**Hand-over after the visit to the garden-centre chain**

They want a robotic lawn mower for family gardens of up to 600 m². It stays inside a boundary wire and looks ahead with ultrasonic sensors. Their customers have no time to mow, and leave the machine outdoors from spring to autumn. They expect to sell 20,000 a year.

What they need:

- Keep 600 m² cut within 12 hours of daylight a day.
- 18 V system, 45 W average draw, 1.5 hours of mowing per charge.
- Climb and hold on a 30 % grass bank.
- Cutting height set by the owner without tools, at least from 25 to 50 mm.
- No larger than 650 × 450 × 290 mm and no heavier than 9 kg, so that one person can carry it in one hand.
- IP54, in full sun and rain, 0 to 40 °C.
- Notice a touch from ahead, from either side and from behind.
- Blades at rest within 2 s of pressing a stop button or lifting the machine. The safety standard is EN 50636-2-107.
- The owner can change blades and battery without opening the housing of the electronics.

It must dock in the charging station that they already stock. This gives 21 V and 3 A through two spring arms that press down on the mower's left shoulder. The mower's contacts must lie 388 and 454 mm behind the nose and 166 mm left of the centre line, with their tops 250 to 260 mm above the ground.

The maker is a garden-machine firm with its own assembly lines and test lawn. It buys from moulders of plastics and rubber, foundries, press shops, turning and milling shops, spring and fastener makers, and suppliers of electronics, motors and batteries.

## Design

Positions are in mm: x from the rear axle toward the tail, y from the centre line to the right, z up from the ground.

**What the lawn and the bank ask**

- Area: a 220 mm cut at 0.36 m/s sweeps 0.22 × 0.36 × 3,600 = 285 m²/h. Twelve hours hold three cycles of 1.5 h mowing and an estimated 2.5 h charging, so 4.5 × 285 = 1,280 m², or 2.1 times the lawn. That leaves room for overlap and turns.
- Energy: 45 W × 1.5 h = 68 Wh. A pack of 18 V and 4 Ah holds 72 Wh.
- Bank: I take 7.5 kg, or 74 N, and a rolling drag of 0.15. On 30 % the push is 74 × 0.287 + 0.15 × 74 × 0.958 = 32 N.
- Grounding: the mower may come to rest on its cutter guard, which then carries up to the whole weight, taken as 75 N.

**Wheels round a cutter**

1. **Two driven rear wheels steer the mower, and two casters carry the nose.** A single caster on the centre line at the same x would swing into the blades: 170 between axes − 62 of caster sweep − 110 of blade circle = −2 mm. Further forward it would clear them, but the mower would stand less firmly on a side slope. Two casters, 200 apart, pass the blades by 197 − 62 − 110 = 25 mm and give a lift signal on each side.

2. **Each drive wheel has its own gearmotor.** The wheels are 210 across, so 33 rpm gives 0.36 m/s. If one wheel must push alone in a turn on the bank, it needs 32 × 0.105 = 3.4 N·m; the motor is rated at 4.5 and peaks at 8. The motors lie in line, with 20 mm between their tails. Lugged TPE treads are moulded over PP wheels. A relay shorts both motors when power is off, which slows a roll downhill; at rest, gear drag alone holds the mower.

3. **Caster stems are 7.8 mm stainless steel in 8 mm bushes.** A side load of 25 N at the ground, the whole nose's weight, gives 25 × 101 / 46.6 = 54 MPa, against a yield of about 205. The play lets a lifted caster drop 6 mm, and a Hall sensor reads the magnet on its stem.

**Cutting grass, not feet**

4. **Three small blades swing on a disc.** A rigid steel bar of 220 × 35 × 2 mm would hold about 22 J at 2,900 rpm, all of it behind one edge. A 2.4 g blade holds about 0.9 J and swings back when it hits something. A 50 W brushless motor drives the disc directly at 0.16 N·m.

5. **Only the cutter moves for height.** Lifting the whole chassis would also move wheels, casters and docking contacts. The motor's cup has an outer thread and slides on keys in a fixed drum; a toothed ring lifts it. With one start of 10 mm lead, 40 mm would take four turns of the ring. Six starts give 60 mm of lead, so the knob covers 20 to 60 mm in 311° and can point to a plain scale. So steep a thread may creep under the cutter's weight, an estimated 11 N: 11 × 0.06 / 2π = 0.105 N·m at the ring, or 0.08 at the knob. A sprung leaf between the gear teeth holds it, in steps of 60 / 44 = 1.36 mm. Grounding pushes the cutter up far harder: 75 × 0.06 / 2π = 0.72 N·m at the ring, or 0.55 at the knob. The leaf must be made stiff enough for that before release, and the knob will then turn harder.

6. **A guard travels with the blades.** Its hem lies 6 mm under them. It is open in front for standing grass and has a comb of 9 mm slots behind.

**Feeling a touch**

7. **The whole shell floats on four rubber posts.** A sprung nose bumper with switches would feel only what is ahead. A magnet under the shell's nose moves over a three-axis Hall sensor, which tells direction. At full speed the mower carries ½ × 7.5 × 0.36² = 0.49 J; the posts, at an estimated 12 N/mm together, absorb only 0.15 J in 5 mm. Hard stops on the cover therefore end the travel.

8. **Two ultrasonic horns lie in troughs beside the raised centre.** They turn 12° inward, so that their axes cross about 460 mm ahead of the nose.

**Dry electronics, dead blades**

9. **A tub and cover form one sealed box under the shell.** Sealing the shell itself would put its float, lid and button into the seal. Fifteen screws squeeze a 3.8 mm silicone cord to 3 mm. An EPDM bellows closes the cutter opening. The battery has its own bay, open from below.

10. **The stop button acts through the cover by magnets.** Each of its two posts has a ring magnet over a separate sensor, and both must read within a window. A press at either end, a lost magnet or a missing shell stops the mower. A relay that closes at rest shorts the blade motor through resistors, also when the supply fails.

11. **The shell's leads cross the tub wall in sealed M8 and M12 sockets.** Clips hold the contact and rain leads clear of the wheels. The keypad harness has a loop, so the cover can stand beside the tub while it is plugged in.

**Making 20,000 a year**

Most plastic pieces are injection moulded: the volume carries the moulds, and ribs, bosses and seats come with the shape. Walls are mostly 3 mm with draft.

- ASA for the sunlit shell, top panel, lid, button, pods and most trim.
- PP for bumpers, wheels and guard, which take knocks.
- ABS for tub, cover and battery cover, shaded by the shell.
- PP-GF30 for cup, retainer and handle; PA6-GF30 for disc and caster forks.
- Acetal for drum, ring and detent, which slide.
- PA6 for the knob's gear.
- EPDM and silicone, moulded, for bellows and gasket.
- Foam, PET and PC, die-cut from sheet, for the battery's pad and gasket, the keypad foil and the display lens.
- Stainless 420, stamped, hardened and ground, for blades.
- Stainless 304, headed, for caster stems, axles and blade screws; nickel-plated brass, headed, for contacts.
- Aluminium, turned and drilled, for the blade hub.
- Bought: motors, battery, switch, panel sockets, transducers, rubber posts, bushes, O-rings, magnets and screws.

**Assembly and service**

1. Fit bushes, switch, sockets and gearmotors to the tub.
2. Lay in the bellows, screw down the drum, and lower in the cup with its motor.
3. Fit ring, knob gear, retainer, detent and guard.
4. Fit casters, lift sensors and boards.
5. Lay the gasket, plug in the keypad, close the cover and fit the knob.
6. Build the shell with its trims, lower it onto the cover, fit four nuts and push in four plugs from below.
7. Fit battery, handle, wheels and disc.

For service, the owner turns off the main switch under the tail. Four screws free the battery cover, and one screw each blade.

**Check against the brief**

- 600 m² in 12 h: met by calculation; coverage to be tested.
- Boundary wire and view ahead: not shown. The wire's coils are not drawn yet; wire sensing and sonar range are to be tested.
- 18 V, 45 W, 1.5 h: 72 / 45 = 1.6 h, only 7 % over, from a new, full pack. Not shown, as the charging diode keeps the pack below 21 V and cells age. Usable energy and the average draw are to be tested; if short, 2.5 Ah cells would give 90 Wh.
- 30 % bank: torque met. With an estimated two thirds of the weight on the drive wheels, the grip needed with both pushing is 32 / 47 = 0.68, before weight shifts to the tail uphill. Grip and holding are to be tested on wet grass. Slipping would call for deeper lugs or more weight on the drive wheels, creeping for a brake on the gearmotors.
- Cutting height: met, 20 to 60 mm. Whether the setting holds when the mower grounds on its guard is to be tested with the stiffer leaf.
- Size: met, about 571 × 406 × 256 mm.
- Mass: 7.5 kg estimated, within 9; to be weighed. A handle under the tail takes one hand.
- IP54: to be tested.
- Sun and 0 to 40 °C: to be tested; charging is allowed from 0 to 45 °C.
- Touch: to be tested. From behind, the tail flexes and the magnet moves only an estimated 1.1 to 1.7 mm, so this signal is the weakest. Should it prove too faint, the tail needs its own magnet and sensor.
- Blades at rest in 2 s: 1.5 s estimated; to be tested. If the mower is lifted by its tail, the casters stay down, and the inertial sensor on the main board must notice the tilt. But it has to accept the 17° of a 30 % bank, so a tail raised less than that leaves the blades running: not met. The drive wheels are fixed to the tub and cannot drop as the casters do, so before release the tail needs a sprung feeler on the ground, with a sensor that stops the blades when it drops. Whether it still drops when caked with wet clippings is to be tested.
- EN 50636-2-107: to be tested. The guard's open front is the critical place, and relies on the distance to the bumper. If the test foot reaches the blades, the opening needs bars.
- Station: contact places met, 388 and 454 mm behind the nose and 166 left, with tops at 255.6 mm, within 250 to 260; docking is to be tested.
- Blade and battery access: met.

One weakness stays open: a hard hit on an outer corner can flex the bumper's free end onto the wheel lugs for a moment. Before release that end needs a stiffening rib or more room.

Besides the wire's coils, three changes are not yet in the model: it still has the softer leaf at the knob's gear, and it lacks the sprung feeler under the tail and the change to the bumper's end.

design.py (build123d, millimetres) builds the pieces and their assembly, and ends with product, the parts list, where each made piece names the folder of its shop programs. Its other words: bodies: what moves as one, the first standing still; joins: how the copies of a body hold; joints: a tree, each at 0 in the pose drawn; holds_by: the pair that keeps a setting, or hand, or load; lifted: off the floor for this move; stops: copies that meet at the end of a range; couples: gears, screws, belts and cables; rolls: how it runs on the floor; springs: their two ends; cables: drawn only; order: each copy with the way it comes from, and how far; show: about six seconds of the product at work; along: threaded on before the wire is fixed; slings: cloth or cord fast to two bodies; bends: pressed aside as the other moves; yearly: how many are made in a year; spec: the ratings, loads, sizes and flows of such a product; drives: what moves each axis. Part 1 of 4:

FILE: design.py
"""Boundary-wire robotic lawn mower, 600 m2. The rear axle lies at x = 0, the nose points to -x, the left side is -y."""
import math
from functools import cache

from build123d import *


def oblong(x0, x1, y0, y1, r):
    """Outlines are lists of corners (x, y, radius)."""
    return [(x0, y0, r), (x1, y0, r), (x1, y1, r), (x0, y1, r)]


def paired(*corners):
    """A whole outline from the corners of its right half."""
    return [*corners, *((c[0], -c[1], *c[2:]) for c in reversed(corners))]


WALL = 3
ROUND = WALL / 2  # radius of the inside corners between walls
SHUT_OFF, SEAL_LEAD = 3, 20  # degrees: the lean of an edge along which cavity and core shut, and an O-ring's lead-in (ISO 3601-2)
UP = Vector(0, 0, 1)
SIDES = (-1, 1)
LOW = (Align.CENTER, Align.CENTER, Align.MIN)

# Thread-forming screws 3.5 (housing) and 2.9 (boards): pilot, clearance hole, boss
PILOT, CLEAR, BOSS = 2.8, 4.0, 7.6
SMALL_PILOT, SMALL_CLEAR, SMALL_BOSS = 2.3, 3.2, 6.6

# ---- Body lines. One row a station, from the nose round the right side to the tail; the rows steer B-splines.
# skirt (x, y) at SKIRT_Z | wall (x, y) at WALL_Z | crease | deck edge | foot of the spine | rim. None: on the flank from crease to rim.
SKIRT_Z, WALL_Z = 46, 98
STATIONS = [
    ((-429, 0), (-418, 0), (-413, 0, 163), (-403, 0), (-393, 0), (-357, 0, 203)),
    ((-429, 35), (-418, 33), (-413, 31, 163), (-403, 29), (-393, 20), (-357, 14, 203)),
    ((-427, 68), (-416, 65), (-411, 60, 163), (-401, 56), (-392, 38), (-356, 26, 203)),
    ((-424, 99), (-413, 93), (-408, 87, 163), (-399, 80), (-389, 54), (-353, 37, 204)),
    ((-419, 128), (-406, 121), (-401, 108, 162), (-393, 101), (-384, 67), (-347, 48, 205)),
    ((-404, 153), (-392, 145), (-387, 126, 161), (-379, 119), (-374, 77), (-338, 57, 207)),
    ((-378, 174), (-371, 166), (-367, 143, 162), (-359, 135), (-358, 85), (-323, 63, 210)),
    ((-347, 191), (-343, 182), (-338, 162, 166), (-333, 149), (-332, 91), (-304, 66, 213)),
    ((-310, 198), (-308, 188), (-306, 176, 171), (-303, 160), (-300, 96), (-280, 70, 218)),
    ((-270, 200), (-270, 191), (-269, 183, 175), (-266, 165), (-264, 100), (-250, 74, 223)),
    ((-230, 201), (-230, 194), (-230, 186, 178), (-228, 168), (-226, 104), (-214, 78, 228)),
    ((-195, 202), (-195, 195), (-195, 188, 181), (-194, 171), (-192, 108), (-178, 81, 233)),
    ((-170, 202), (-170, 196), (-170, 189, 183), (-170, 173), (-168, 110), (-152, 82, 235)),
    ((-152, 202), (-152, 196), (-152, 189, 184), (-156, 176), (-156, 113), (-138, 86, 237)),
    ((-138, 202), (-138, 196), (-138, 190, 185), (-146, 178), (-150, 130), (-125, 102, 238)),
    ((-126, 202), (-126, 197), (-126, 190, 186), (-137, 180), (-143, 154), (-109, 122, 238)),
    ((-112, 203), (-112, 197), (-113, 190, 186), (-124, 184, 196), (-130, 173, 205), (-94, 141, 239)),
    ((-96, 203), (-96, 197), (-96, 191, 192), (-103, 185, 206), (-107, 174, 220), (-81, 152, 240)),
    ((-76, 203), (-76, 197), (-77, 191, 216), None, None, (-64, 158, 241)),
    ((-48, 203), (-48, 197), (-49, 191, 230), None, None, (-42, 158, 242)),
    ((-12, 203), (-12, 197), (-13, 190, 235), None, None, (-10, 157, 243)),
    ((22, 203), (22, 197), (18, 190, 234), None, None, (20, 157, 243)),
    ((54, 203), (54, 197), (48, 189, 227), None, None, (43, 156, 244)),
    ((88, 203), (86, 197), (80, 187, 214), None, None, (60, 149, 245)),
    ((116, 194), (112, 189), (104, 175, 206), None, None, (71, 133, 247)),
    ((135, 163), (129, 158), (119, 143, 201), None, None, (78, 110, 248)),  # the tail from here on
    ((141, 116), (134, 113), (124, 100, 198), None, None, (82, 80, 249)),
    ((143, 60), (136, 58), (127, 50, 198), None, None, (84, 42, 249)),
    ((143, 0), (136, 0), (127, 0, 198), None, None, (85, 0, 249)),
]
SAMPLES = [4, 8, 8, 5, 3, 3, 6, 4, 6, 6, 5, 3, 3, 3, 3, 3, 4, 4, 3, 3, 3, 3, 5, 5, 3, 3, 3, 3]  # points from one station to the next
PATCHES = (0, 4, 8, 12, 18, 23, 28)  # stations at which one face ends and the next begins
DECK_X, DECK_Z, DECK_RISE = -400, 171, 0.118  # the troughs' floor is a plane that rises toward the tail
DOME_X, DOME_Z, DOME_R = 55, 239, 2130  # top panel and lid lie on one sphere
RIM_W, LEDGE_W, GAP = 9, 17, 0.5
FACE_BLENDS, BACK_BLENDS = (2, 3, 3, 2, 1, 2), (2, 2, 0, 2, 2, 4)  # at crease, deck edge, foot of the spine, both edges of the rim, and the ledge
PANEL_CHAMFER = 1  # under the top panel's edge; it clears the ledge's blend
# Heights along the body: (y, z) across the nose, then (x, z) along the side
SEAM = ([(57, 150), (86, 98)], [(-330, 98), (-301, 100), (-228, 162), (-95, 169), (95, 176)])  # lower edge of the shell
SHELF = ([(57, 150), (86, 98)], [(-354, 98), (-338, 89), (-293, 91), (-234, 151), (-95, 158), (95, 162)])  # top of the bumper; the stripe stands on it
BEVEL = ([(49, 141), (80, 89)], [(-354, 89), (-338, 85), (-290, 87), (-231, 146), (-95, 153), (95, 157)])  # foot of the bumper's bevel
HEM = ([(0, 46)], [(-229, 46), (-206, 36), (-60, 36), (60, 82)])  # lower edge of the bumper
NOSE_END, STRIPE_FROM, STRIPE_FULL = -380, -354, -338
ARCH_R, SKIRT_END = 112, -108  # the skirt's end, at the height of the axle

# ---- Drive wheels
WHEEL_R, WHEEL_W, WHEEL_FACE = 105, 40, 192
AXLE_Z = WHEEL_R
RIM_DRAFT = 0.25  # the rim falls so much from its middle to each side
TYRE_R, RIM_R, LUGS, LUG_FIRST, LUG_ROOT, LUG_TIP = 95.5, 92.5, 18, 19, 9, 3.6
SPOKES, SPOKE_FIRST = 5, 3  # angles from the top toward the tail
RING_R, RING_T, PEG_D = (85, 90.4), 2, 2.6
DISH = ((82, -4), (33, -11))  # (r, depth) of the dish at rim and hub
CAP_R, CAP_TOP, HUB_FLOOR = 26, -3, -17
HEX_AF, HEX_FROM, HEX_TO = 12, 146, 172  # the gearmotor's output

# ---- Shell fittings
PANEL_SCREWS = [(-316, 46), (-238, 57), (-95, 111), (37, 137)]
PANEL_BOSS = 14
NOSE_TABS, SIDE_TABS, TAIL_TABS = [(-403, 28)], [(-195, 179), (-125, 181)], [(113, 116), (120, 45)]  # bumper screws
NOSE_TAB_Z, TAB_W, TAB_T = 149, 11, 2
TAIL_TAB, STRIPE_PEG = (20, 4.4), (-322, 176)  # root width and thickness of the rear bumper's tabs; the peg that holds a side stripe's front end
BAR_W, BAR_H, BAR_Z = 76, 6, 127  # nose bar
DASH_X, DASH_L, DASH_W = -297, 36, 4.4
PAD = [(-66, -150, 3), (-50, -178, 14), (48, -178, 14), (55, -147, 3)]  # platform of the charging contacts
PAD_Z, CONTACT_X, CONTACT_Y, BLOCK_H = 244, (-41, 25), -166, 9
BLOCK_X, BLOCK_W = (-50, 39), 16
# Nylon P-clips hold the leads of contacts and rain electrodes off the wheels: one on a boss of the ledge beside the contacts, and one a side under a panel screw
CLIP_BOSS, CLIP_BOSS_H, CLIP_SCREW, CLIP_TURN = (-2, -136), 15, PANEL_SCREWS[2], 25  # the boss ends so far under the panel's face; the panel screw's clip lies askew, toward the plugs
RAIN_PAD = paired((78, 46, 3), (109, 22, 9))
RAIN_Z, RAIN_X, RAIN_Y = 244, 98, 12
STUD_D, STUD_HEAD, STUD_L, STUD_CROWN = 4, 9, 23, (1, 2.6, 7.2)  # crown: height at the edge and in the middle, radius
STUD_NECK, STUD_NECK_L = 4.6, 1.7  # a square under the head holds the stud while its nuts are tightened
LID = paired((-152, 30, 22), (-128, 55, 26), (22.5, 63, 26))
LID_HINGE, LID_OPEN, NECK_R, NECK_W, NECK_ARM = (-160, 221.3), 100, (10.5, 14.3), 42, 1.9  # goose neck
LID_PIN, LID_PIN_L, LID_JAWS = 3, 50, 2.5  # the knuckle is open: a lid that is forced past its stop comes off the pin before the neck yields
HOOD_X, HOOD_W, HOOD_H = (-20, 19.5), (49, 32), 11
STOP = oblong(26, 63, -48, 48, 14)
STOP_X, STOP_Z, STOP_TRAVEL, STOP_FLOOR = 44.5, 247, 5, 227.5
STOP_GUIDE_Y, STOP_GUIDE_Z = 38, STOP_FLOOR - 7.5  # pressed at one end, the button lands at 3.1 degrees, before its posts cock at 4.2
# A ring magnet is screwed under each post, north pole down, over a Hall sensor of its own. The mower runs only while both sensors read 17 to 30 mT.
STOP_WASHER_T, STOP_MAGNET = 0.8, (20, 5, 5)  # outside, bore, height: 24 mT at rest, 30 after 1.8 mm, 42 or more when pressed
STOP_MAGNET_Z, STOP_DRAIN = STOP_GUIDE_Z - STOP_WASHER_T - STOP_MAGNET[2], 6

# ---- Ultrasonic pods, in a frame that lies on the trough's floor: x along the pod, y outward
POD_AT, POD_YAW, POD_WALL = (-333, 121), 12, 2
POD_SECTION = [(-25, 0, 3), (25, 0, 3), (25, 64, 28), (-63, 36, 9)]  # (y, z, radius) at the mouth
POD_MOUTH, POD_TAIL = (0, 0.38, 1.2), [(137, 0.55, -0.3), (168, 0.95, -1.1)]  # planes: x at y = z = 0, and its rise with y and z
POD_TAPER = 0.7
THROAT, THROAT_X = (-3, 28), 60
POD_SCREWS, POD_BOSS, POD_LEAD, POD_LEAD_D = [(40, 0), (112, -2)], 7, (90, -8), 12  # the sonar's plug passes the lead's hole
SONAR_D, SONAR_L, SLEEVE_D = 16, 12, 20

# ---- Rubber posts that carry the shell: x, y, underside
POSTS, POST_D, POST_H = [(-272, 148, 151), (84, 139, 195)], 15, 20  # 12 N/mm in shear together: the wheels' push of 30 N shifts the shell by 2.5
POST_HOLES = (11.5, 14)  # depth of the holes for their inserts, front and rear
BUMP_MAGNET, BUMP_AT, BUMP_TRAVEL = (15, 5), (-351, 0, 164), 5  # a three-axis sensor under the magnet reads 1 mT for each mm along or across
TAIL_STOP_TURN, TAIL_STOP_L, TAIL_STOP_W, TAIL_STOP_Z = 18, 29, 13, 166  # a nose on each rear post's tower ends that travel in a bump from behind
GLUE = 0.2  # a magnet's pocket is so much wider

# ---- Sealed chassis
TUB, TUB_DRAFT = oblong(-372, 108, -122, 122, 30), 1.5
TUB_RIM, FLOOR_Z, SUMP_Z, SUMP_X = 148, 105, 76, -35
FLANGE_W, FLANGE_Z, GROOVE_W, GROOVE_Z, CORD_D = 6.5, 142.5, 4.5, 145, 3.8
RIM_CHAMFER = 0.8  # it leads the cover's spigot in, and clears the radius at its root
COVER_SCREWS = [*((x, y) for x in (-320, -225, -135, -48, 48) for y in (-131.5, 131.5)), (-381.5, -60), (-381.5, 60), *((117.5, y) for y in (-75, 0, 75))]
EAR_R, EAR_T, EAR_WEB_Z = 4.4, 3.5, 120  # each of their bosses stands in an ear of the flange, with a web down the wall
COVER_Z, HUMP, HUMP_Z = 162, oblong(-217, 72, -62, 62, 36), 205
GROMMET, GROMMET_LIP, THIN_WALL = oblong(-9.5, 9.5, -4, 4, 3.9), 2, 1.5  # the battery's plug passes the slot; the wall is thinner under grommet and switch
CABLE_D, LEAD_D = 4, 2.2
# The shell's leads plug into sockets in the tub's side walls, in sight from below. No plug fits the other socket on its side.
PORTS, PORT_Z = {"left sonar": ("Sonar", -255, -1), "right sonar": ("Sonar", -255, 1), "charge": ("Charge", -180, -1), "rain": ("Rain", -180, 1)}, 126  # kind, x, side
PORT_SIZES = {"Sonar": (12, 14, 10, 30), "Rain": (12, 14, 10, 30), "Charge": (16, 19, 15, 38)}  # fixing thread, nut across flats, the plug's diameter and length
PORT_NECK, PORT_FLAT, PORT_BACK = 7, 0.8, 12  # out from the wall, depth of the flat that keys it, and in from the wall
SWITCH, SWITCH_CUT, SWITCH_RIM, SWITCH_DEPTH, SWITCH_TABS, SWITCH_TILT = (60, -108), (19.2, 13), (21, 15, 2), (12.5, 20), (0, 7), 10  # main switch, under the tail
VENT, VENT_HOLE, VENT_D = (88, -62), 8, 16  # over the buzzer
GEAR_D, MOTOR_FACE, MOTOR_BOLTS, MOTOR_FLANGE = 42, 134, 22, (56, 5)  # gearmotor: body, seat, half pitch of its screws, flange
SEAT_ROUND = 1  # at the roots of that seat and of its screw bosses
GEAR_CORD, GEAR_SEAT, GEAR_SEAL_AT = 2.5, (46, 5), 3.3  # its O-ring: cord, bore and depth of the seat, and how deep its middle lies
BAY, BAY_TOP, BATTERY = oblong(25, 95, -60, 60, 5), 121, (67, 95, 38)  # ten 18650 cells, 5S2P
BAY_PLAY = 0.5  # on each side of the pack, at the ribs' narrow end
BAY_LEAD, HATCH, HATCH_SCREWS, HATCH_Z = (72, -52), oblong(16, 103, -78, 78, 9), [(47, 71), (73, 71)], 74
HATCH_RIM = (2.5, 10)  # root and depth of the rim under the battery cover, which keeps its long sides flat on the gasket
HATCH_GASKET, HATCH_GASKET_T, BATTERY_PAD, BATTERY_PAD_T = (1, 6.5), 3, oblong(-22, 22, -20, 20, 4), 3  # gasket: its edges, out from the bay
BATTERY_Z, BATTERY_PLUG = BAY_TOP - BATTERY[2] - 2, (-15, -52, 18)  # the pack squeezes its pad from 3 to 2; the face of its socket
HANDLE_Y, HANDLE_H, HANDLE_W, HANDLE_DROP = 89, 15, 18, 18  # the grip has 24 of finger room to tub and bumper, and ends 4 inside the bumper
HANDLE_X, HANDLE_SCREWS = (42, 88, 112, 129), [(52, HANDLE_Y), (78, HANDLE_Y)]  # front end, top and foot of the slope, middle of the grip
MAIN_BOARD, MAIN_Z, MAIN_POSTS = oblong(17, 101, -92, 92, 2), 134, [(31, -74), (31, 74), (88, -74), (88, 74), (31, 0), (88, 0)]
NOSE_BOARD, NOSE_Z, NOSE_POSTS = oblong(-365, -313, -66, 66, 2), 143, [(-357, -24), (-357, 24), (-332, -46), (-332, 46)]
KEY_BOARD, KEY_Z, KEY_POSTS = oblong(-44, 56, -46, 46, 6), 193.65, [(-37, -39), (-37, 39), (24, -39), (24, 39)]
KEYS, DISPLAY, FOIL = [(5, y) for y in (-33, -11, 11, 33)], oblong(-32, -12, -26, 26, 1), oblong(-39, 17, -46, 46, 6)
LENS = oblong(-34.5, -9.5, -28.5, 28.5, 2)
BOARD_T, FOIL_T, LENS_T, KEY_HOLE = 1.6, 0.2, 1, 14  # the keys end 0.25 under the foil

# ---- Cutter and height unit, drawn at a cut of 40
CUTTER = (-160, 0)
CUT_Z, CUT_RANGE, CUT_R = 40, (20, 60), 110
BLADE_L, BLADE_W, BLADE_T, BLADE_HOLE, BLADE_END, BLADES = 35, 18, 0.6, 6.3, 9, 3
PIVOT_R = CUT_R - BLADE_L + BLADE_END
DISC_R, DISC_Z, HUB_R, HUB_SCREW_R, SHAFT_D = 93, CUT_Z + 1, 18, 13, 8
SHIELD_R, SHIELD_Z, SHIELD_HEM, SHIELD_T, SHIELD_SCREW_R, SHIELD_SCREWS = 120, CUT_Z + 17, CUT_Z - 6, 2.2, 27, 6  # the hem lies 3 under the blades' screws
INTAKE_X, INTAKE_R, COMB_SLOTS, COMB_PITCH, COMB_W = -50, 90, 11, 9, 9  # the shield is open in front, and its skirt is a comb behind
CUP_R, CUP_Z, CUP_TOP, CUP_FLOOR = 37, CUT_Z + 18, CUT_Z + 129, 3
BEAD_R = CUP_R - 2.5  # the bellows' lower bead
BLADE_MOTOR, BLADE_BOLT_R, PILOT_D, FACE_SEAL = (42, 62), 14.5, 17.5, (36, 2)  # the face of a 775 motor; the O-ring lies outside its screws
LEAD, STARTS, THREAD_H, THREAD_FROM, KEY_W = 60, 6, 2, CUT_Z + 68, 5
DRUM_Z, DRUM_TOP, DRUM_SCREW_R, DRUM_POST_R, OPENING_R = FLOOR_Z + WALL + 1, 130, 65, 55, 53.5
DRUM_SCREWS = [s * a for a in (22.5, 70, 112.5, 157.5) for s in SIDES]  # angles; the pair at 70 stands off the retainer's posts, and lets the drum fit one way only
DRUM_EAR, DRUM_RIM, FLOOR_RING = 12, 5, 10  # a rim on the drum's flange and a ring rib under the tub's floor keep both flat on the bellows' upper bead
MODULE, RING_TEETH, KNOB_TEETH, TEETH_Z, RING_TOP = 2, 44, 34, (134, 142), 146
LUG_SWEEP = 40  # degrees of thread in each of the ring's lugs
RING_MIDDLE, RETAINER_Z, BACKLASH = (DRUM_TOP + RING_TOP) / 2, RING_TOP + 0.6, 0.5  # the retainer clears the vestige of the ring's gate
KNOB = (CUTTER[0] + MODULE * (RING_TEETH + KNOB_TEETH) / 2, 0)
KNOB_R, POINTER_R, KNOB_Z, KNOB_TOP, KNOB_HEX = 28, 32.6, 205.6, 227, 10
KNOB_TURN = (CUT_RANGE[1] - CUT_Z) / LEAD * 360 * RING_TEETH / KNOB_TEETH  # each way from the middle
DETENT_AT, DETENT_SCREWS, DETENT_Z = -9 * 360 / KNOB_TEETH, [(43, 20), (43, 33)], 135
DETENT_T, DETENT_H, DETENT_NOSE, DETENT_LEAN = 1.6, 6, (1.2, 1.6), 3.4  # nose: depth in the teeth and half the width of its tip

# ---- Casters
CASTER, CASTER_R, CASTER_W, TRAIL, CASTER_DROP = (-330, 100), 40, 24, 22, 6
STEM_D, STEM_Z, COLLAR_Z, TOWER = 8, (84, 136), (97, 100), (101, 125)
FORK_Z, FORK_Y, AXLE_D, AXLE_HOLE = 87, (14.5, 18), 6, 6.2
LIFT_Z, LIFT_PITCH, LIFT_BOARD = 141, 20, oblong(-25, 25, -14, 10, 3)
TOWER_SEAL = (16, 2)  # the O-ring under the sensor's housing: bore, cord
LIFT_BOARD_Z, LIFT_MAGNET = LIFT_Z + WALL + 2.5, (6, 4)  # the board stands clear of its socket's pins; 16 mT on the ground, 4.5 when lifted
# JST sockets with their plugs: pitch, length beyond the end pins, depth, height
PLUGS = {"PH": (2, 4, 9.5, 4.8), "XH": (2.5, 5, 13, 6.1), "VH": (3.96, 4, 15, 9.4)}
VH_PINS = 13.4  # behind the mouth
# Sockets on each board: series, ways, the middle of the mouth (x, y) and the angle that it faces
MAIN_SOCKETS = {"battery": ("VH", 3, 70, -92, -90), "charge": ("VH", 2, 48, -92, -90), "left drive": ("XH", 6, 17, -19, 180), "right drive": ("XH", 6, 17, 19, 180),
                "blade": ("VH", 3, 17, 56, 180), "nose": ("PH", 11, 17, -52, 180), "keypad": ("PH", 10, 82, 92, 90), "rain": ("PH", 2, 17, 85, 180)}
NOSE_SOCKETS = {"main": ("PH", 11, -313, 0, 0), "left sonar": ("PH", 2, -313, -30, 0), "right sonar": ("PH", 2, -313, 30, 0), "left lift": ("PH", 3, -330, -66, -90), "right lift": ("PH", 3, -330, 66, 90)}
KEY_SOCKETS = {"main": ("PH", 10, 56, 0, 0)}
LIFT_SOCKETS = {"nose": ("PH", 3, 0, -14, -90)}


# ---------------------------------------------------------------- features that many pieces share

def tan(degrees):
    return math.tan(math.radians(degrees))


def polar(r, degrees, x=0, y=0):
    return x + r * math.cos(math.radians(degrees)), y + r * math.sin(math.radians(degrees))


def both(*points):
    """The points and their mirror images on the other side of the mower."""
    return [(p[0], s * p[1], *p[2:]) for p in points for s in SIDES]


def pin(at, d, z0, z1, draft=0.0):
    """A round along z, d across at z0, that grows by its draft toward z1."""
    plane = Plane((at[0], at[1], z0), z_dir=(0, 0, math.copysign(1, z1 - z0)))
    h = abs(z1 - z0)
    return Solid.make_cone(d / 2, d / 2 + h * tan(draft), h, plane) if draft else Solid.make_cylinder(d / 2, h, plane)


def pilot(at, d, z0, z1):
    """A cored hole for a thread-forming screw, d across at its mouth z0."""
    return pin(at, d, z0, z1, -0.55)


def rod(start, way, d, length):
    return Solid.make_cylinder(d / 2, length, Plane(start, z_dir=way))


def square(at, side):
    return oblong(at[0] - side / 2, at[0] + side / 2, at[1] - side / 2, at[1] + side / 2, 0)


def brick(x0, x1, y0, y1, z0, z1):
    (x0, x1), (y0, y1), (z0, z1) = sorted((x0, x1)), sorted((y0, y1)), sorted((z0, z1))
    return Solid.make_box(x1 - x0, y1 - y0, z1 - z0, Plane((x0, y0, z0)))


def contour(corners, inset=0.0):
    """A closed wire in XY through corners (x, y, radius), drawn in by inset."""
    points = [Vector(c[0], c[1]) for c in corners]
    sense = math.copysign(1, sum(a.cross(b).Z for a, b in zip(points, points[1:] + points[:1])))
    runs = []
    for k, p in enumerate(points):
        a, b = (p - points[k - 1]).normalized(), (points[(k + 1) % len(points)] - p).normalized()
        na, nb, turn = UP.cross(a) * sense, UP.cross(b) * sense, math.copysign(1, a.cross(b).Z * sense)
        p = p + (na + nb) * (inset / (1 + na.dot(nb)))
        r = max(corners[k][2] - inset * turn, 0.3) if len(corners[k]) > 2 and corners[k][2] else 0
        half = math.radians(a.get_angle(b)) / 2
        runs.append((p - a * r * math.tan(half), p + (b - a).normalized() * r * (1 / math.cos(half) - 1), p + b * r * math.tan(half)) if r else (p,))
    edges = []
    for run, after in zip(runs, runs[1:] + runs[:1]):
        if len(run) > 1:
            edges.append(Edge.make_three_point_arc(*run))
        edges.append(Edge.make_line(run[-1], after[0]))
    return Wire(edges)


def prism(corners, z0, z1, inset=0.0, draft=0.0):
    """The outline from z0 to z1, drawn in by inset at z0; it narrows by its draft toward z1."""
    start = contour(corners, inset).translate((0, 0, z0))
    if not draft:
        return Solid.extrude(Face(start), (0, 0, z1 - z0))
    return Solid.make_loft([start, contour(corners, inset + abs(z1 - z0) * tan(draft)).translate((0, 0, z1))], ruled=True)


def across(corners, y0, y1):
    """A side outline (x, z, radius) from y0 to y1."""
    return Solid.extrude(Face(Plane.XZ.offset(-y0) * contour(corners)), (0, y1 - y0, 0))


def turned(profile, at=(0, 0)):
    """A section (r, z, radius) turned about an upright axis."""
    return Solid.revolve(Face(Plane.XZ * contour(profile)), 360, Axis.Z).translate((at[0], at[1], 0))


def spaced(shape, count, at=(0, 0), first=0):
    """Copies at even angles about an upright axis."""
    return [shape.rotate(Axis((at[0], at[1], 0), UP), first + 360 * k / count) for k in range(count)]


def gusset(a, b, z0, za, zb):
    """A drafted rib on the level z0, up to za at the point a and to zb at b."""
    length = math.dist(a, b)
    rib = prism(oblong(0, length, -1.1, 1.1, 0), z0, max(za, zb), 0, 0.6) & across([(-1, z0 - 1), (length + 1, z0 - 1), (length + 1, zb), (-1, za)], -2, 2)
    return Pos(*a) * Rot(0, 0, math.degrees(math.atan2(b[1] - a[1], b[0] - a[0]))) * rib


def inner_edges(shape, *levels):
    """The edges round all that stands on the level faces at these heights, or is sunk into them."""
    return [e for face in shape.faces().filter_by(Plane.XY) if any(abs(face.center().Z - z) < 0.01 for z in levels) for wire in face.inner_wires() for e in wire.edges()]


def crowned(solid, r):
    """The solid with the edges of its top face rounded."""
    return solid.fillet(r, solid.faces().sort_by(Axis.Z)[-1].edges())


def seal_seat(bore, ring, mouth, floor):
    """The room for an O-ring that is squeezed radially, along z. Its lead-in opens wider than the free ring, and has rounded edges."""
    wide, way = ring / 2 + 0.15, math.copysign(1, floor - mouth)
    lead = mouth + way * (wide - bore / 2) / tan(SEAL_LEAD)
    return turned([(0, floor), (bore / 2, floor), (bore / 2, lead, 1), (wide, mouth, 0.3), (wide + 0.5, mouth), (wide + 0.5, mouth - way), (0, mouth - way)])


def cut(*shapes):
    add(list(shapes), mode=Mode.SUBTRACT)


# ---------------------------------------------------------------- body lines

def deck_z(x):
    return DECK_Z + DECK_RISE * (x - DECK_X)


def dome_z(x, y, depth=0.0):
    return DOME_Z - DOME_R + math.sqrt((DOME_R - depth) ** 2 - (x - DOME_X) ** 2 - y * y)


@cache
def dome(depth=0.0):
    """All that lies more than depth under the top panel's face."""
    centre, r = Vector(DOME_X, 0, DOME_Z - DOME_R), DOME_R - depth
    arc = [centre + Vector(0, r * math.sin(a), r * math.cos(a)) for a in (-0.1, 0, 0.1)]
    foot = [Vector(DOME_X, p.Y, DOME_Z - 120) for p in (arc[2], arc[0])]
    section = Face(Wire([Edge.make_three_point_arc(*arc), *Wire.make_polygon([arc[2], *foot, arc[0]], close=False).edges()]))
    axis = Axis(centre, (0, 1, 0))
    return Solid.revolve(section.rotate(axis, -14), 19, axis)


def mirrored(p):
    return Vector(p.X, -p.Y, p.Z)


def flat(p, z):
    return Vector(p.X, p.Y, z)


def line_of(controls):
    """Points along the cubic B-spline that a column of the stations steers."""
    c = [mirrored(controls[1]), *controls, mirrored(controls[-2]), mirrored(controls[-3])]
    spots = [(k, i / n) for k, n in enumerate(SAMPLES) for i in range(n)] + [(len(SAMPLES), 0)]
    return [(c[k] * (1 - t) ** 3 + c[k + 1] * (3 * t ** 3 - 6 * t * t + 4) + c[k + 2] * (3 * t + 3 * t * t - 3 * t ** 3 + 1) + c[k + 3] * t ** 3) / 6 for k, t in spots]


def tangents(line):
    long = [mirrored(line[1]), *line, mirrored(line[-2])]
    return [((q - p).normalized() + (r - q).normalized()).normalized() for p, q, r in zip(long, long[1:], long[2:])]


def outward(line):
    return [UP.cross(t).normalized() for t in tangents([flat(p, 0) for p in line])]


def shifted(line, by, ways):
    return [p + n * by for p, n in zip(line, ways)]


def raised(line, by):
    return [p + UP * by for p in line]


def height(table, p, blend=7):
    """The height that a table gives at p, with its corners rounded."""
    rows, s = (table[0], p.Y) if p.X < NOSE_END else (table[1], p.X)

    def straight(v):
        v = min(max(v, rows[0][0]), rows[-1][0])
        return next((z0 + (z1 - z0) * (v - a) / (b - a) for (a, z0), (b, z1) in zip(rows, rows[1:]) if v <= b), rows[0][1])
    return sum(straight(s + blend * k / 10) for k in range(-10, 11)) / 21


@cache
def lines():
    """The body's lines by name, each as the points of its right half."""
    rows = []
    for skirt, wall, crease, edge, foot, rim in STATIONS:
        crease, rim = Vector(crease), Vector(rim)
        spot = lambda p, share: crease + (rim - crease) * share + UP * 2 if p is None else Vector(p) if len(p) == 3 else Vector(*p, deck_z(p[0]))
        rows.append((Vector(*skirt, SKIRT_Z), Vector(*wall, WALL_Z), crease, spot(edge, 1 / 3), spot(foot, 2 / 3), rim))
    found = dict(zip(("skirt", "wall", "crease", "edge", "foot", "rim"), (line_of(c) for c in zip(*rows))))
    return dict(found, out=outward(found["wall"]), rim_out=outward(found["rim"]))


def on_wall(heights, out=0.0):
    """A line on the shell's wall, or out from it."""
    L = lines()
    return [w + (c - w) * ((z - w.Z) / (c.Z - w.Z)) + n * out for w, c, n, z in zip(L["wall"], L["crease"], L["out"], heights)]


def on_skirt(heights, out=0.0):
    """A line on the bumper's face, which leans 4 degrees at the nose and 1 elsewhere."""
    L = lines()
    return [flat(s, z) + n * (out - (z - SKIRT_Z) * tan(1 + 3 * max(0, -n.X))) for s, n, z in zip(L["skirt"], L["out"], heights)]


def on_dome(inset, depth):
    """A line that follows the rim, inset from its outer edge and depth under the panel's face."""
    return [flat(p, dome_z(p.X, p.Y, depth)) for p in shifted(lines()["rim"], -inset, lines()["rim_out"])]


def heights(table, line="wall"):
    return [height(table, p) for p in lines()[line]]


def under(before, line, after, depth):
    """The line where the faces on both sides of line meet when they are sunk by depth."""
    normal = lambda t, d: d.cross(t).normalized()
    pairs = [(normal(t, q - p), normal(t, r - q)) for p, q, r, t in zip(before, line, after, tangents(line))]
    return [q - (a + b) * (depth / (1 + a.dot(b))) for q, (a, b) in zip(line, pairs)]


def blended(before, line, after, size):
    """Three lines that round the crease along line."""
    a, b = ([q + (p - q).normalized() * min(size, 0.35 * (p - q).length) for p, q in zip(side, line)] for side in (before, after))
    return a, [(p + q * 2 + r) / 4 for p, q, r in zip(a, line, b)], b


def softened(section, sizes):
    """The section with a blend of each size at its creases in turn."""
    return [section[0], *(blended(*section[k - 1:k + 2], size) if size else section[k] for k, size in enumerate(sizes, 1)), section[-1]]


def patches(line):
    """The line as a few splines that run smoothly into each other and into their mirror images."""
    knots = [k + i / n for k, n in enumerate(SAMPLES) for i in range(n)] + [len(SAMPLES)]
    long, at = [mirrored(line[1]), *line, mirrored(line[-2])], [-knots[1], *knots, 2 * knots[-1] - knots[-2]]
    slope = lambda i: (long[i + 2] - long[i]) / (at[i + 2] - at[i])
    joints = [knots.index(k) for k in PATCHES]
    return [Edge.make_spline(line[a:b + 1], [slope(a), slope(b)], parameters=knots[a:b + 1], scale=False) for a, b in zip(joints, joints[1:])]


def lofted(section, ring=True):
    """A solid whose faces run from each line of the section to the next (three lines in a tuple: a blend). It is a ring, or a plug between two level lines."""
    groups = [[patches(line) for line in (item if isinstance(item, tuple) else [item])] for item in section]
    faces = [face for group in groups if len(group) > 1 for face in Shell.make_loft([Wire(edges) for edges in group]).faces()]
    faces += [Face.make_surface_from_curves(p, q) for a, b in zip(groups, groups[1:] + groups[:1] * ring) for p, q in zip(a[-1], b[0])]
    faces += [f.mirror(Plane.XZ) for f in faces]
    if not ring:
        faces += [Face(outline(edges)) for edges in (groups[0][0], groups[-1][-1])]
    return Solid(Shell(faces)).fix()


def outline(edges):
    return Wire([*edges, *(e.mirror(Plane.XZ) for e in edges)])


# ---------------------------------------------------------------- shell, bumpers and trims

def shell_lines(depth=0.0):
    """The shell's lines from its lower edge to the ledge of the top panel, on its face or depth under it."""
    L = lines()
    arch = lambda p: AXLE_Z + math.sqrt(ARCH_R ** 2 - p.X ** 2) if abs(p.X) < ARCH_R else 0
    higher = lambda a, b: (a + b + math.hypot(a - b, 4 * math.exp(-((a - b) / 12) ** 2))) / 2
    edge = [higher(height(SEAM, p) + GAP, arch(p)) for p in L["wall"]]
    face = [on_wall(edge), L["crease"], L["edge"], L["foot"], L["rim"], shifted(L["rim"], -RIM_W, L["rim_out"]), on_dome(RIM_W + 1, WALL), on_dome(RIM_W + LEDGE_W, WALL)]
    if not depth:
        return face
    return [on_wall(edge, -depth), *(under(*face[k - 1:k + 2], depth) for k in range(1, 6)), on_dome(RIM_W + 1 - depth, WALL + depth), on_dome(RIM_W + LEDGE_W, WALL + depth)]


def centred(line, z, share=0.3):
    """A small level copy of a line, to close a plug."""
    return [Vector(-20 + (p.X + 20) * share, p.Y * share, z) for p in line]


@cache
def shell_room():
    """All that lies under the middle of the shell's wall."""
    mid = shell_lines(WALL / 2)
    return lofted([[flat(p, 60) for p in mid[0]], *mid, centred(mid[-1], 225)], ring=False)


def pod_frame(side):
    """The place of the right (1) or left (-1) pod on the trough's floor."""
    floor = Plane((POD_AT[0], side * POD_AT[1], deck_z(POD_AT[0])), x_dir=(1, 0, DECK_RISE), z_dir=(-DECK_RISE, 0, 1))
    return floor.location * Rot(0, 0, side * POD_YAW)


def pod_spots(spots, z=0.0):
    return [pod_frame(s) * Pos(x, s * y, z) for s in SIDES for x, y in spots]


def shell_pads(depth):
    """Platforms for the charging contacts and the rain sensor."""
    return [prism(PAD, PAD_Z - depth, 205, depth, -2), prism(RAIN_PAD, RAIN_Z - depth, 205, depth, -2)]


def shell_pad_rooms(depth):
    """The platforms are cored out from below, outboard of the rim."""
    rooms = [([(-65, -151.7, 5), *PAD[1:3], (54.8, -148, 5)], PAD_Z), (paired((83, 42, 5), RAIN_PAD[1]), RAIN_Z)]
    return [crowned(prism(corners, z - depth, 205, depth, -2), ROUND) for corners, z in rooms]


def shell_cups(depth, top):
    """Sunk seats for the bosses of top panel and pods, grown by depth; top: how far they reach above the face."""
    cups = [pin(p, BOSS + 1 + 1.7 * depth, dome_z(*p) - PANEL_BOSS - depth, dome_z(*p) - WALL + top, 1.5) for p in both(*PANEL_SCREWS)]
    return cups + [at * pin((0, 0), SMALL_BOSS + 0.6 + 1.6 * depth, -POD_BOSS - depth, top, 8) for at in pod_spots(POD_SCREWS)]


def tab_z(p):
    """The face on which a stripe's tab lies on the bumper's."""
    return round(height(SHELF, Vector(*p)) + 1, 1)


def shell_bosses():
    """x, y and lower end of the bosses that take the bumpers' screws, and the depth of their holes."""
    return both(*((*p, NOSE_TAB_Z, 17) for p in NOSE_TABS), *((*p, tab_z(p) + TAB_T, 25) for p in SIDE_TABS), *((*p, tab_z(p) + TAB_T, 28) for p in TAIL_TABS))


def magnet_tube():
    """It carries the bump magnet just over the cover."""
    r, seat, low = (BUMP_MAGNET[0] + GLUE) / 2, BUMP_AT[2] + BUMP_MAGNET[1], BUMP_AT[2]
    return turned([(r, low), (r + 1.4, low), (r + 2.2, 240), (r - 1.2, 240), (r - 0.5, seat), (r, seat)], BUMP_AT)


def make_shell():
    posts, clip_z = [(x, y, z + POST_H) for x, y, z in both(*POSTS)], dome_z(*CLIP_BOSS) - CLIP_BOSS_H
    bosses = [pin(p, BOSS, p[2], 246, 0.6) for p in shell_bosses()] + [pin(p, 10, p[2], 246, 0.6) for p in posts] + [magnet_tube()]
    pilots = [pilot(p, PILOT, p[2], p[2] + p[3]) for p in shell_bosses()] + [pin(p, 5, p[2], p[2] + POST_HOLES[p[0] > 0]) for p in posts]
    holes = [pin(p, CLEAR, dome_z(*p) - 20, dome_z(*p)) for p in both(*PANEL_SCREWS)] + [pin(p, STUD_D + 0.3, 235, 250) for p in stud_spots()[:2]] + [prism(square(p, STUD_NECK + 0.1), 235, 250) for p in stud_spots()[2:]]
    holes += [pin(tuple(at.position), d, at.position.Z - 4, at.position.Z + 4) for d, places in ((SMALL_CLEAR + 0.3, pod_spots(POD_SCREWS, -POD_BOSS - 1)), (POD_LEAD_D + 1, pod_spots([POD_LEAD], -1))) for at in places]
    with BuildPart() as shell:
        add(lofted([*softened(shell_lines(), FACE_BLENDS), *softened(shell_lines(WALL)[::-1], BACK_BLENDS[::-1])]))
        add([*(pad.cut(shell_room()) for pad in shell_pads(0)), *(boss & shell_room() for boss in bosses), *shell_cups(WALL, -1.3)])
        add(pin(CLIP_BOSS, BOSS, clip_z, dome_z(*CLIP_BOSS) - 1.5 * WALL, 0.6))  # for the charge leads' clip
        cut(pilot(CLIP_BOSS, PILOT, clip_z, clip_z + 11))
        cut(*shell_pad_rooms(WALL), prism(STOP, 225, 240, -3.5), *shell_cups(0, 3), *pilots, *holes, *(pin(p, STUD_HEAD + 3, RAIN_Z - 1, RAIN_Z + 1, 5) for p in both((RAIN_X, RAIN_Y))))
    return shell.part


def stud_spots():
    """Under the heads of the two charging contacts and the two rain electrodes."""
    return [*((x, CONTACT_Y, PAD_Z + BLOCK_H) for x in CONTACT_X), *both((RAIN_X, RAIN_Y, RAIN_Z - 1))]


def bumper_lines():
    """Hem, foot of the bevel, brow and inner edge of the shelf."""
    top = heights(SHELF)
    shares = [min(max((p.X - STRIPE_FROM) / (STRIPE_FULL - STRIPE_FROM), 0), 1) for p in lines()["wall"]]
    brow = [a + (b - a) * (k * k * (3 - 2 * k)) for a, b, k in zip(on_wall(top, 0.3), on_skirt(top, -3), shares)]
    return [on_skirt(heights(HEM, "skirt")), on_skirt(heights(BEVEL, "skirt")), brow, on_wall(top, -4)]


@cache
def belt():
    """The band round the mower that both bumpers are cut from."""
    hem, bevel, brow, shelf = bumper_lines()
    inside = [raised(shelf, -WALL), under(bevel, brow, shelf, WALL), under(hem, bevel, brow, WALL), shifted(hem, -WALL, lines()["out"])]
    return lofted([hem, blended(hem, bevel, brow, 1.5), brow, shelf, *inside])


def tab(p, line, z0, z1, root=TAB_W):
    """A screw tab from p out to the nearest place on a line."""
    at, side = Vector(p[0], abs(p[1])), math.copysign(1, p[1])
    k = min(range(len(line)), key=lambda i: (flat(line[i], 0) - at).length)
    way = lines()["out"][k]
    reach, turn = (flat(line[k], 0) - at).dot(way), math.degrees(math.atan2(side * way.Y, way.X))
    half = TAB_W / 2
    plate = prism([(-half, -half, half - 0.5), (reach, -root / 2), (reach, root / 2), (-half, half, half - 0.5)], z0, z1)
    return Pos(p[0], p[1]) * Rot(0, 0, turn) * plate.cut(pin((0, 0), CLEAR, z0, z1))


def bumper_tabs(spots, root=TAB_W, thick=WALL):
    return [tab(p, on_wall(heights(SHELF), -1.5), tab_z(p) - thick, tab_z(p), root) for p in both(*spots)]


def bar_slot(grow=0.0):
    return Plane.YZ * prism(oblong(-BAR_W / 2, BAR_W / 2, BAR_Z - BAR_H / 2, BAR_Z + BAR_H / 2, 2.4), -470, -415, -grow)


def before_wheel():
    """Side outline at which the front bumper ends."""
    hem, end = HEM[1][1][1] - 0.5, lambda z: (SKIRT_END + (z - AXLE_Z) * tan(SHUT_OFF), z)  # the end leans for the mould's shut-off
    return across([(-480, -10), (-150, -10), (-150, hem), (*end(hem), 13), end(190), (-480, 190)], -250, 250)


def behind_wheel():
    x, z = ARCH_R - 1, AXLE_Z + 45  # below here the end leans for the mould's shut-off
    return across([(40, 230), (190, 230), (190, 20), (x + (z - 20) * tan(SHUT_OFF), 20), (x, z, 110), (40, 221)], -250, 250)


def stripe_outline():
    return across([(STRIPE_FULL + 3, 84), (SKIRT_END + 6, 84), (SKIRT_END + 7, 150), (SKIRT_END + 21, 210), (STRIPE_FROM + 3.5, 210), (STRIPE_FROM + 5, 98)], 100, 250)


def make_front_bumper():
    with BuildPart() as bumper:
        add(belt() & before_wheel())
        add([*bumper_tabs([STRIPE_PEG, *SIDE_TABS]), *(tab(p, on_wall(heights(SHELF), 0), NOSE_TAB_Z - WALL, NOSE_TAB_Z) for p in both(*NOSE_TABS))])
        add([turned([(0, z - WALL), (3, z - WALL), (3, z), (CLEAR / 2 - 0.15, z), (CLEAR / 2 - 0.25, z + 4.5), (1, z + 5.5), (0, z + 5.5)], p) for p in both(STRIPE_PEG) for z in [tab_z(p)]])
        cut(bar_slot())
    return bumper.part


def make_rear_bumper():
    with BuildPart() as bumper:
        add(belt() & behind_wheel())
        add(bumper_tabs(TAIL_TABS, *TAIL_TAB))
    return bumper.part


def stripe_lines():
    low = on_skirt([z + 0.2 for z in heights(SHELF)], -3.3)
    return low, [flat(p, max(p.Z, q.Z + 2)) for p, q in zip(on_wall(heights(SEAM), -0.3), low)]


@cache
def stripe_band():
    low, top = stripe_lines()
    return lofted([low, top, shifted(top, -WALL, lines()["out"]), shifted(low, -WALL, lines()["out"])])


def stripe_tabs(spots):
    low, top = stripe_lines()
    middle = [p + (q - p) * (1.8 / (q.Z - p.Z)) - n * (WALL / 2) for p, q, n in zip(low, top, lines()["out"])]
    return [tab(p, middle, tab_z(p), tab_z(p) + TAB_T) for p in spots]


def make_right_stripe():
    with BuildPart() as stripe:
        add(stripe_band() & stripe_outline())
        add(stripe_tabs([STRIPE_PEG, *SIDE_TABS]))
    return stripe.part


def make_left_stripe():
    with BuildPart() as stripe:
        add(mirror(make_right_stripe(), Plane.XZ, mode=Mode.PRIVATE))
    return stripe.part


def make_rear_stripe():
    with BuildPart() as stripe:
        add(stripe_band() & behind_wheel())
        add(stripe_tabs(both(*TAIL_TABS)))
    return stripe.part


def nose_face(out):
    """All behind the bumper's face at the nose bar, or out from it."""
    line = on_skirt([BAR_Z] * len(lines()["out"]), out)
    end = next(p for p in line if p.Y > BAR_W / 2 + 3)
    rim = [Edge.make_three_point_arc(mirrored(end), line[0], end), *Wire.make_polygon([end, Vector(-400, end.Y, BAR_Z), Vector(-400, -end.Y, BAR_Z), mirrored(end)], close=False).edges()]
    return Solid.extrude(Face(Wire(rim)).translate((0, 0, -10)), (0, 0, 20))


def make_nose_bar():
    with BuildPart() as bar:
        add(bar_slot(0.02) & nose_face(0.1))
        cut(nose_face(-2.9))
    return bar.part


# ---------------------------------------------------------------- top panel, lid and stop button

def on_top(solid, top, bottom):
    """What lies between two depths under the panel's face."""
    return (solid & dome(top)).cut(dome(bottom))


def dash(inset=0.0, z0=190, z1=230):
    return prism(oblong(DASH_X - DASH_L / 2, DASH_X + DASH_L / 2, -DASH_W / 2, DASH_W / 2, DASH_W / 2 - 0.3), z0, z1, inset)


def stop_well(depth):
    return prism(STOP, STOP_FLOOR - depth, 245, -0.5 - depth, -1)


def lid_well(depth):
    """The step that the lid rests on, grown by depth."""
    return prism(LID, 205, 245, -0.6 - 0.8 * depth, -1).cut(dome(WALL + depth))


def lid_opening():
    """Through the step; it is open to the front for the goose neck."""
    return [prism(LID, 205, 245, 5), brick(LID[0][0] - 0.8, -140, -NECK_W / 2 - 1, NECK_W / 2 + 1, 205, 245)]


def hinge_cheek(y0, y1):
    x, z = LID_HINGE
    return across([(x - 8, z + 4.5), (x - 3.6, z - 4, 3.5), (x + 3.6, z - 4, 3.5), (x + 4.2, z + 5.5)], y0, y1)


def lid_stop():
    """The goose neck's arm lies flat against it when the lid is open."""
    (x, z), past = LID_HINGE, LID_OPEN - 90
    face = [(x + d, z + d * tan(past) + NECK_ARM / math.cos(math.radians(past))) for d in (4.2, 6.2)]
    return across([*face, (x + 6.2, z + 6), (x + 4.2, z + 6)], -NECK_W / 2 - 1, NECK_W / 2 + 1)


def make_top_panel():
    edge = outline(patches([flat(p, 180) for p in on_dome(RIM_W + 1 + GAP, 0)]))
    with BuildPart() as panel:
        add(on_top(Solid.extrude(Face(edge), (0, 0, 70)), 0, WALL))
        chamfer(min(panel.faces().sort_by(SortBy.AREA)[-2:], key=lambda f: f.center().Z).edges(), PANEL_CHAMFER)
        add([lid_well(WALL) & dome(1), stop_well(2) & dome(1.2)])
        cut(lid_well(0), stop_well(0), dash())
        cut(*lid_opening(), brick(LID[0][0] - 4, LID[0][0], -NECK_W / 2 - 1, NECK_W / 2 + 1, 205, 245) & dome(WALL))
        # bosses, hinge cheeks, the open lid's stop and the stop button's guides
        add(lid_stop())
        add([pin(p, BOSS, dome_z(*p) - PANEL_BOSS, dome_z(*p) - 1.3, 0.6) for p in both(*PANEL_SCREWS)])
        add([hinge_cheek(s * (NECK_W / 2 + 0.4), s * (NECK_W / 2 + 3.4)) for s in SIDES])
        add([pin(p, 11, STOP_GUIDE_Z, STOP_FLOOR - 1, 1) for p in both((STOP_X, STOP_GUIDE_Y))])
        cut(*(pilot(p, PILOT, dome_z(*p) - PANEL_BOSS, dome_z(*p) - WALL) for p in both(*PANEL_SCREWS)))
        cut(*(pin(p, 7.7, 215, STOP_FLOOR) for p in both((STOP_X, STOP_GUIDE_Y))), pin((STOP_X, 0), STOP_DRAIN, 215, STOP_FLOOR))
        cut(rod((LID_HINGE[0], -LID_PIN_L / 2, LID_HINGE[1]), (0, 1, 0), LID_PIN, LID_PIN_L))
    return panel.part


def make_dash():
    with BuildPart() as light:
        add([on_top(dash(0.05), 1, WALL + 0.5), on_top(dash(-3), WALL, WALL + 1.5)])
    return light.part


def hood(depth):
    """The finger hood on the lid, or its room."""
    z, (x0, x1), (foot, top) = dome_z(0, 0), HOOD_X, HOOD_W
    r = 2.5 + depth / 2
    front = Plane.YZ.offset(x0 - 8) * prism([(-foot / 2 - 6, z - 8), (foot / 2 + 6, z - 8), (top / 2, z + HOOD_H, r), (-top / 2, z + HOOD_H, r)], 0, 60, depth)
    if depth:
        room = front & across([(x0 + 0.6, z - 6), (x1 - depth, z - 6), (x1 - depth - 2, z + HOOD_H), (x0 - 6, z + HOOD_H), (x0 - 6, z - 0.6), (x0 + 0.6, z - 0.6)], -40, 40)
        return room.fillet(depth / 2, [e for e in room.faces().sort_by(Axis.X)[-1].edges() if e.center().Z > z - 5])
    return front & across([(x0 - 1.5, z - 2), (x1, z - 2), (x1 - 2, z + HOOD_H + 1), (x0 + 10, z + HOOD_H + 1)], -40, 40)


def goose_neck():
    x, z = LID_HINGE
    inner, outer = NECK_R
    with BuildPart() as neck:
        with BuildSketch(Plane.XZ.shift_origin((x, 0, z))) as side:
            Circle(outer)
            Polygon((0, 0), (outer, 0), (outer + 0.2, 7), (0, 7), align=None)
            Circle(inner, mode=Mode.SUBTRACT)
            Polygon((-NECK_ARM, 0), (-NECK_ARM, -30), (30, -30), (30, 6.8), (6.8, 6.8), align=None, mode=Mode.INTERSECT)
            Circle(3.4)
            Rectangle(2 * NECK_ARM, outer - 0.2, align=(Align.CENTER, Align.MAX))
            Circle(LID_PIN / 2 + 0.12, mode=Mode.SUBTRACT)
            fillet([side.vertices().sort_by_distance(p)[0] for p in ((NECK_ARM, -inner), (NECK_ARM, -3), (-NECK_ARM, -3))], ROUND)
            Polygon((0, -LID_JAWS / 2), (2, -LID_JAWS / 2), (3.6, -1.7), (3.6, 1.7), (2, LID_JAWS / 2), (0, LID_JAWS / 2), align=None, mode=Mode.SUBTRACT)
        extrude(amount=NECK_W / 2, both=True)
    return neck.part


def make_lid():
    neck_back = LID_HINGE[0] + NECK_R[1]
    with BuildPart() as lid:
        add(on_top(prism(LID, 215, 245), 0, WALL))
        chamfer(min(lid.faces().sort_by(SortBy.AREA)[-2:], key=lambda f: f.center().Z).edges(), 2.4)
        add([hood(0), goose_neck()])
        cut(hood(2))
        fillet(lid.edges().sort_by_distance((neck_back, 0, dome_z(neck_back, 0, WALL)))[0], ROUND)
    return lid.part

def make_stop_button():
    guides, skirt = both((STOP_X, STOP_GUIDE_Y)), STOP_FLOOR + STOP_TRAVEL
    with BuildPart() as button:
        add(prism(STOP, skirt, STOP_Z, 0, 1))
        fillet(button.faces().sort_by(Axis.Z)[-1].edges(), 2)
        cut(crowned(prism(STOP, skirt, STOP_Z - 2.2, 2, 1), 1.1))
        # two guide posts
        add([pin(p, 7, STOP_GUIDE_Z, STOP_Z - 2, 0.5) for p in guides])
        cut(*(pilot(p, PILOT, STOP_GUIDE_Z, STOP_Z - 2.5) for p in guides))
    return button.part


def contact_block(depth):
    (x0, x1), (a, b), z, top = BLOCK_X, CONTACT_X, PAD_Z, PAD_Z + BLOCK_H
    side = [(x0, z - 3), (x1, z - 3), (x1 - 2, top, 1.5), (b - 7, top, 1.5), (b - 9, z + 6.2), (b - 14, z + 6.2), (b - 15.5, z + 4), (a + 36, z + 4, 1), (a + 26, top + 2, 1.5), (a + 19, top + 2, 1.5), (a + 12, top, 1), (x0 + 1, top, 1.5)]
    sunk = Solid.extrude(Face(Plane.XZ.offset(-CONTACT_Y + 15) * contour(side, depth)), (0, 30, 0))
    return sunk & prism(oblong(x0 - 1, x1 + 1, CONTACT_Y - BLOCK_W / 2, CONTACT_Y + BLOCK_W / 2, 4), z - depth / 4, top + 4, depth, 4)


def neck_pockets():
    return [prism(square(p, STUD_NECK + 0.1), p[2] - STUD_NECK_L - 0.2, p[2] + 1) for p in stud_spots()[:2]]


def make_contact_block():
    with BuildPart() as block:
        add(contact_block(0))
        cut(contact_block(1.8))
        add([pin((x, CONTACT_Y), 8.4, PAD_Z, PAD_Z + BLOCK_H - 1, 1) for x in CONTACT_X])
        cut(*(pin((x, CONTACT_Y), STUD_D + 0.2, PAD_Z + BLOCK_H + 1, PAD_Z, 0.6) for x in CONTACT_X), *neck_pockets())
    return block.part


def make_stud():
    """Charging contact and rain electrode; the underside of the head is z = 0."""
    edge, crown, radius = STUD_CROWN
    with BuildPart() as stud:
        with BuildSketch(Plane.XZ):
            with BuildLine():
                Polyline((0, crown), (0, -STUD_L), (STUD_D / 2, -STUD_L), (STUD_D / 2, 0), (STUD_HEAD / 2, 0), (STUD_HEAD / 2, edge))
                RadiusArc((STUD_HEAD / 2, edge), (0, crown), -radius)
            make_face()
        revolve(axis=Axis.Z)
        add(prism(square((0, 0), STUD_NECK), -STUD_NECK_L, 0))
    return stud.part


# ---------------------------------------------------------------- ultrasonic pods

def beyond(plane, x=0.0):
    """All behind a slanted plane of the pod."""
    x0, by_y, by_z = plane
    return Plane((x0 + x, 0, 0), z_dir=(1, -by_y, -by_z)) * brick(-200, 200, -200, 200, 0, 300)


def pod_tilt():
    """It takes the taper off the pod's floor, which lies flat in the trough."""
    return Rot(0, POD_TAPER, 0)


def pod_body(depth, section=POD_SECTION):
    tube = Plane.YZ * prism(section, -20, 190, depth - 20 * tan(POD_TAPER), POD_TAPER)
    return (pod_tilt() * tube).cut(*(beyond(plane, -depth * math.hypot(1, *plane[1:])) for plane in POD_TAIL))


def make_right_pod():
    r = POD_WALL / 2
    with BuildPart() as pod:
        add(pod_body(0) & beyond(POD_MOUTH))
        cut(offset(pod_body(POD_WALL + r, [(y, z, radius if z else 0) for y, z, radius in POD_SECTION]), r, kind=Kind.ARC, mode=Mode.PRIVATE))  # its room has round corners
        add([pin(p, SMALL_BOSS - 0.2, -POD_BOSS, 1, 1) for p in POD_SCREWS])
        cut(*(pin(p, SMALL_PILOT, -POD_BOSS, 1) for p in POD_SCREWS), pin(POD_LEAD, POD_LEAD_D, -1, POD_WALL + 1))
    return pod.part


def make_left_pod():
    with BuildPart() as pod:
        add(mirror(make_right_pod(), Plane.XZ, mode=Mode.PRIVATE))
    return pod.part


def horn_body(depth):
    """The funnel from the pod's mouth to the transducer's seat, drawn in by depth from its back."""
    def section(x, inset):
        """The pod's room where the plane of the mouth, moved by x, cuts it: five points on each edge."""
        near, far = ([[pod_tilt() * Plane.YZ.location * Pos((e @ (t / 4)) + UP * at) for t in range(5)] for e in contour(POD_SECTION, POD_WALL + 0.04 + inset + at * tan(POD_TAPER)).edges()] for at in (0, 100))
        past = lambda p: p.X - POD_MOUTH[0] - x - POD_MOUTH[1] * p.Y - POD_MOUTH[2] * p.Z
        meet = lambda p, q: p + (q - p) * (past(p) / (past(p) - past(q)))
        return [[meet(p.position, q.position) for p, q in zip(a, b)] for a, b in zip(near, far)]
    mouth, collar = section(1.5 - 0.3 * depth, 0.62 * depth), section(7 - 1.7 * depth, 0.85 * depth)
    way = lambda p: Vector(0, p.Y + 8, p.Z - 24).normalized()
    radius = lambda x: SLEEVE_D / 2 + 1.75 - depth - (x - THROAT_X) * tan(1.3)
    ring = lambda x: [[Vector(x, *THROAT) + (way(run[0]) * (4 - t) + way(run[-1]) * t).normalized() * radius(x) for t in range(5)] for run in collar]
    rows = [[Edge.make_spline(run, parameters=list(range(5))) for run in row] for row in (mouth, collar, ring(THROAT_X + 2.6 - 1.7 * depth), ring(THROAT_X + SONAR_L + 3 - depth))]
    faces = [Face.make_surface_from_curves(p, q) for a, b in zip(rows, rows[1:]) for p, q in zip(a, b)]
    return Solid(Shell([*faces, Face(Wire(rows[0])), Face(Wire(rows[-1]))])).fix()


def make_right_horn():
    with BuildPart() as horn:
        add(horn_body(0))
        cut(horn_body(1.8), rod((THROAT_X, *THROAT), (1, 0, 0), 12, 30))
    return horn.part


def make_left_horn():
    with BuildPart() as horn:
        add(mirror(make_right_horn(), Plane.XZ, mode=Mode.PRIVATE))
    return horn.part


# ---------------------------------------------------------------- drive wheels: the axis is z, the outer face z = 0

def spoke(depth):
    (r1, z1), (r0, z0) = DISH
    ends = [Plane.YZ.offset(r) * contour([(-8.2 - depth, z - 5 - 1.7 * depth), (8.2 + depth, z - 5 - 1.7 * depth), (3.2, z + up), (-3.2, z + up)], depth).translate((0, -depth * 0.3)) for r, z, up in ((r0 - 2 + depth, z0, 4), (r1 + 1 - depth, z1, 2.6))]
    return Solid.make_loft(ends, ruled=True)


def wheel_form(depth):
    """The wheel as a solid drum, drawn in by depth from its face and rim."""
    (r1, z1), (r0, z0), (ring_in, ring_out) = *DISH, RING_R
    d, floor = depth, -RING_T - depth
    lips = [(RIM_R, -WHEEL_W / 2), (RIM_R - RIM_DRAFT, 0), (ring_out + 0.1, 0), (ring_out + 0.1, floor), (ring_in - 0.1, floor), (ring_in - 0.1, 0), (r1 + 1, 0)] if not d else [(RIM_R - d, floor), (r1 + 0.6 * d, floor)]
    hub = [(r0 - 1.5, -7), (CAP_R + 1, -7)] if not d else [(CAP_R + 1 + 0.8 * d, z0 - d)]
    seat = [(CAP_R + 0.75 + 0.8 * d, HUB_FLOOR - d), (0, HUB_FLOOR - d)]
    back = -WHEEL_W - 4 * d
    return turned([(0, back), (RIM_R - d + (0.5 if d else -RIM_DRAFT), back), *lips, (r1 + 0.3 * d, z1 - d - 0.3 * bool(d)), *([(r0, z0)] if not d else []), *hub, *seat])


def peg_spots():
    return [polar(sum(RING_R) / 2, 18 + 360 * k / SPOKES) for k in range(SPOKES)]


def tread_keys():
    """Ribs on the rim that lock the tread."""
    key = oblong(RIM_R - 1, RIM_R + 1, -3, 3, 0)
    return [rib for end in (-4, 4 - WHEEL_W) for rib in spaced(prism(key, -WHEEL_W / 2, end, 0, 0.7), LUGS // 2)]


def make_wheel():
    hub_end = HEX_FROM - WHEEL_FACE
    with BuildPart() as wheel:
        add(wheel_form(0))
        add(spaced(spoke(0), SPOKES))
        add(spaced(Solid.make_loft([Plane.YZ.offset(r) * contour([(-1.6, z - 1), (1.6, z - 1), (1, z + 1.2), (-1, z + 1.2)]) for r, z in ((58, -4.1), (83, -1.4))], ruled=True), SPOKES))
        cut(wheel_form(WALL))
        cut(*spaced(spoke(2.2), SPOKES))
        # hub, ribs and the bead that holds the cap
        add(pin((0, 0), 19, hub_end, HUB_FLOOR - 1, 0.7))
        add([rib & wheel_form(WALL / 2) for rib in spaced(prism(oblong(8, RIM_R, -0.6, 0.6, 0), -34, -3, 0, -0.6), SPOKES, first=36)])
        cut(prism(hexagon(HEX_AF + 0.2), hub_end, HEX_TO - WHEEL_FACE), pin((0, 0), 5.5, hub_end, 0))
        add(turned([(CAP_R + 1.2, -9.5), (CAP_R + 0.1, -11.5), (CAP_R + 0.1, -12), (CAP_R + 1.2, -12.8)]))
        add(tread_keys())
        cut(*(pin(p, PEG_D - 0.06, -RING_T - WALL, -RING_T) for p in peg_spots()))
    return wheel.part
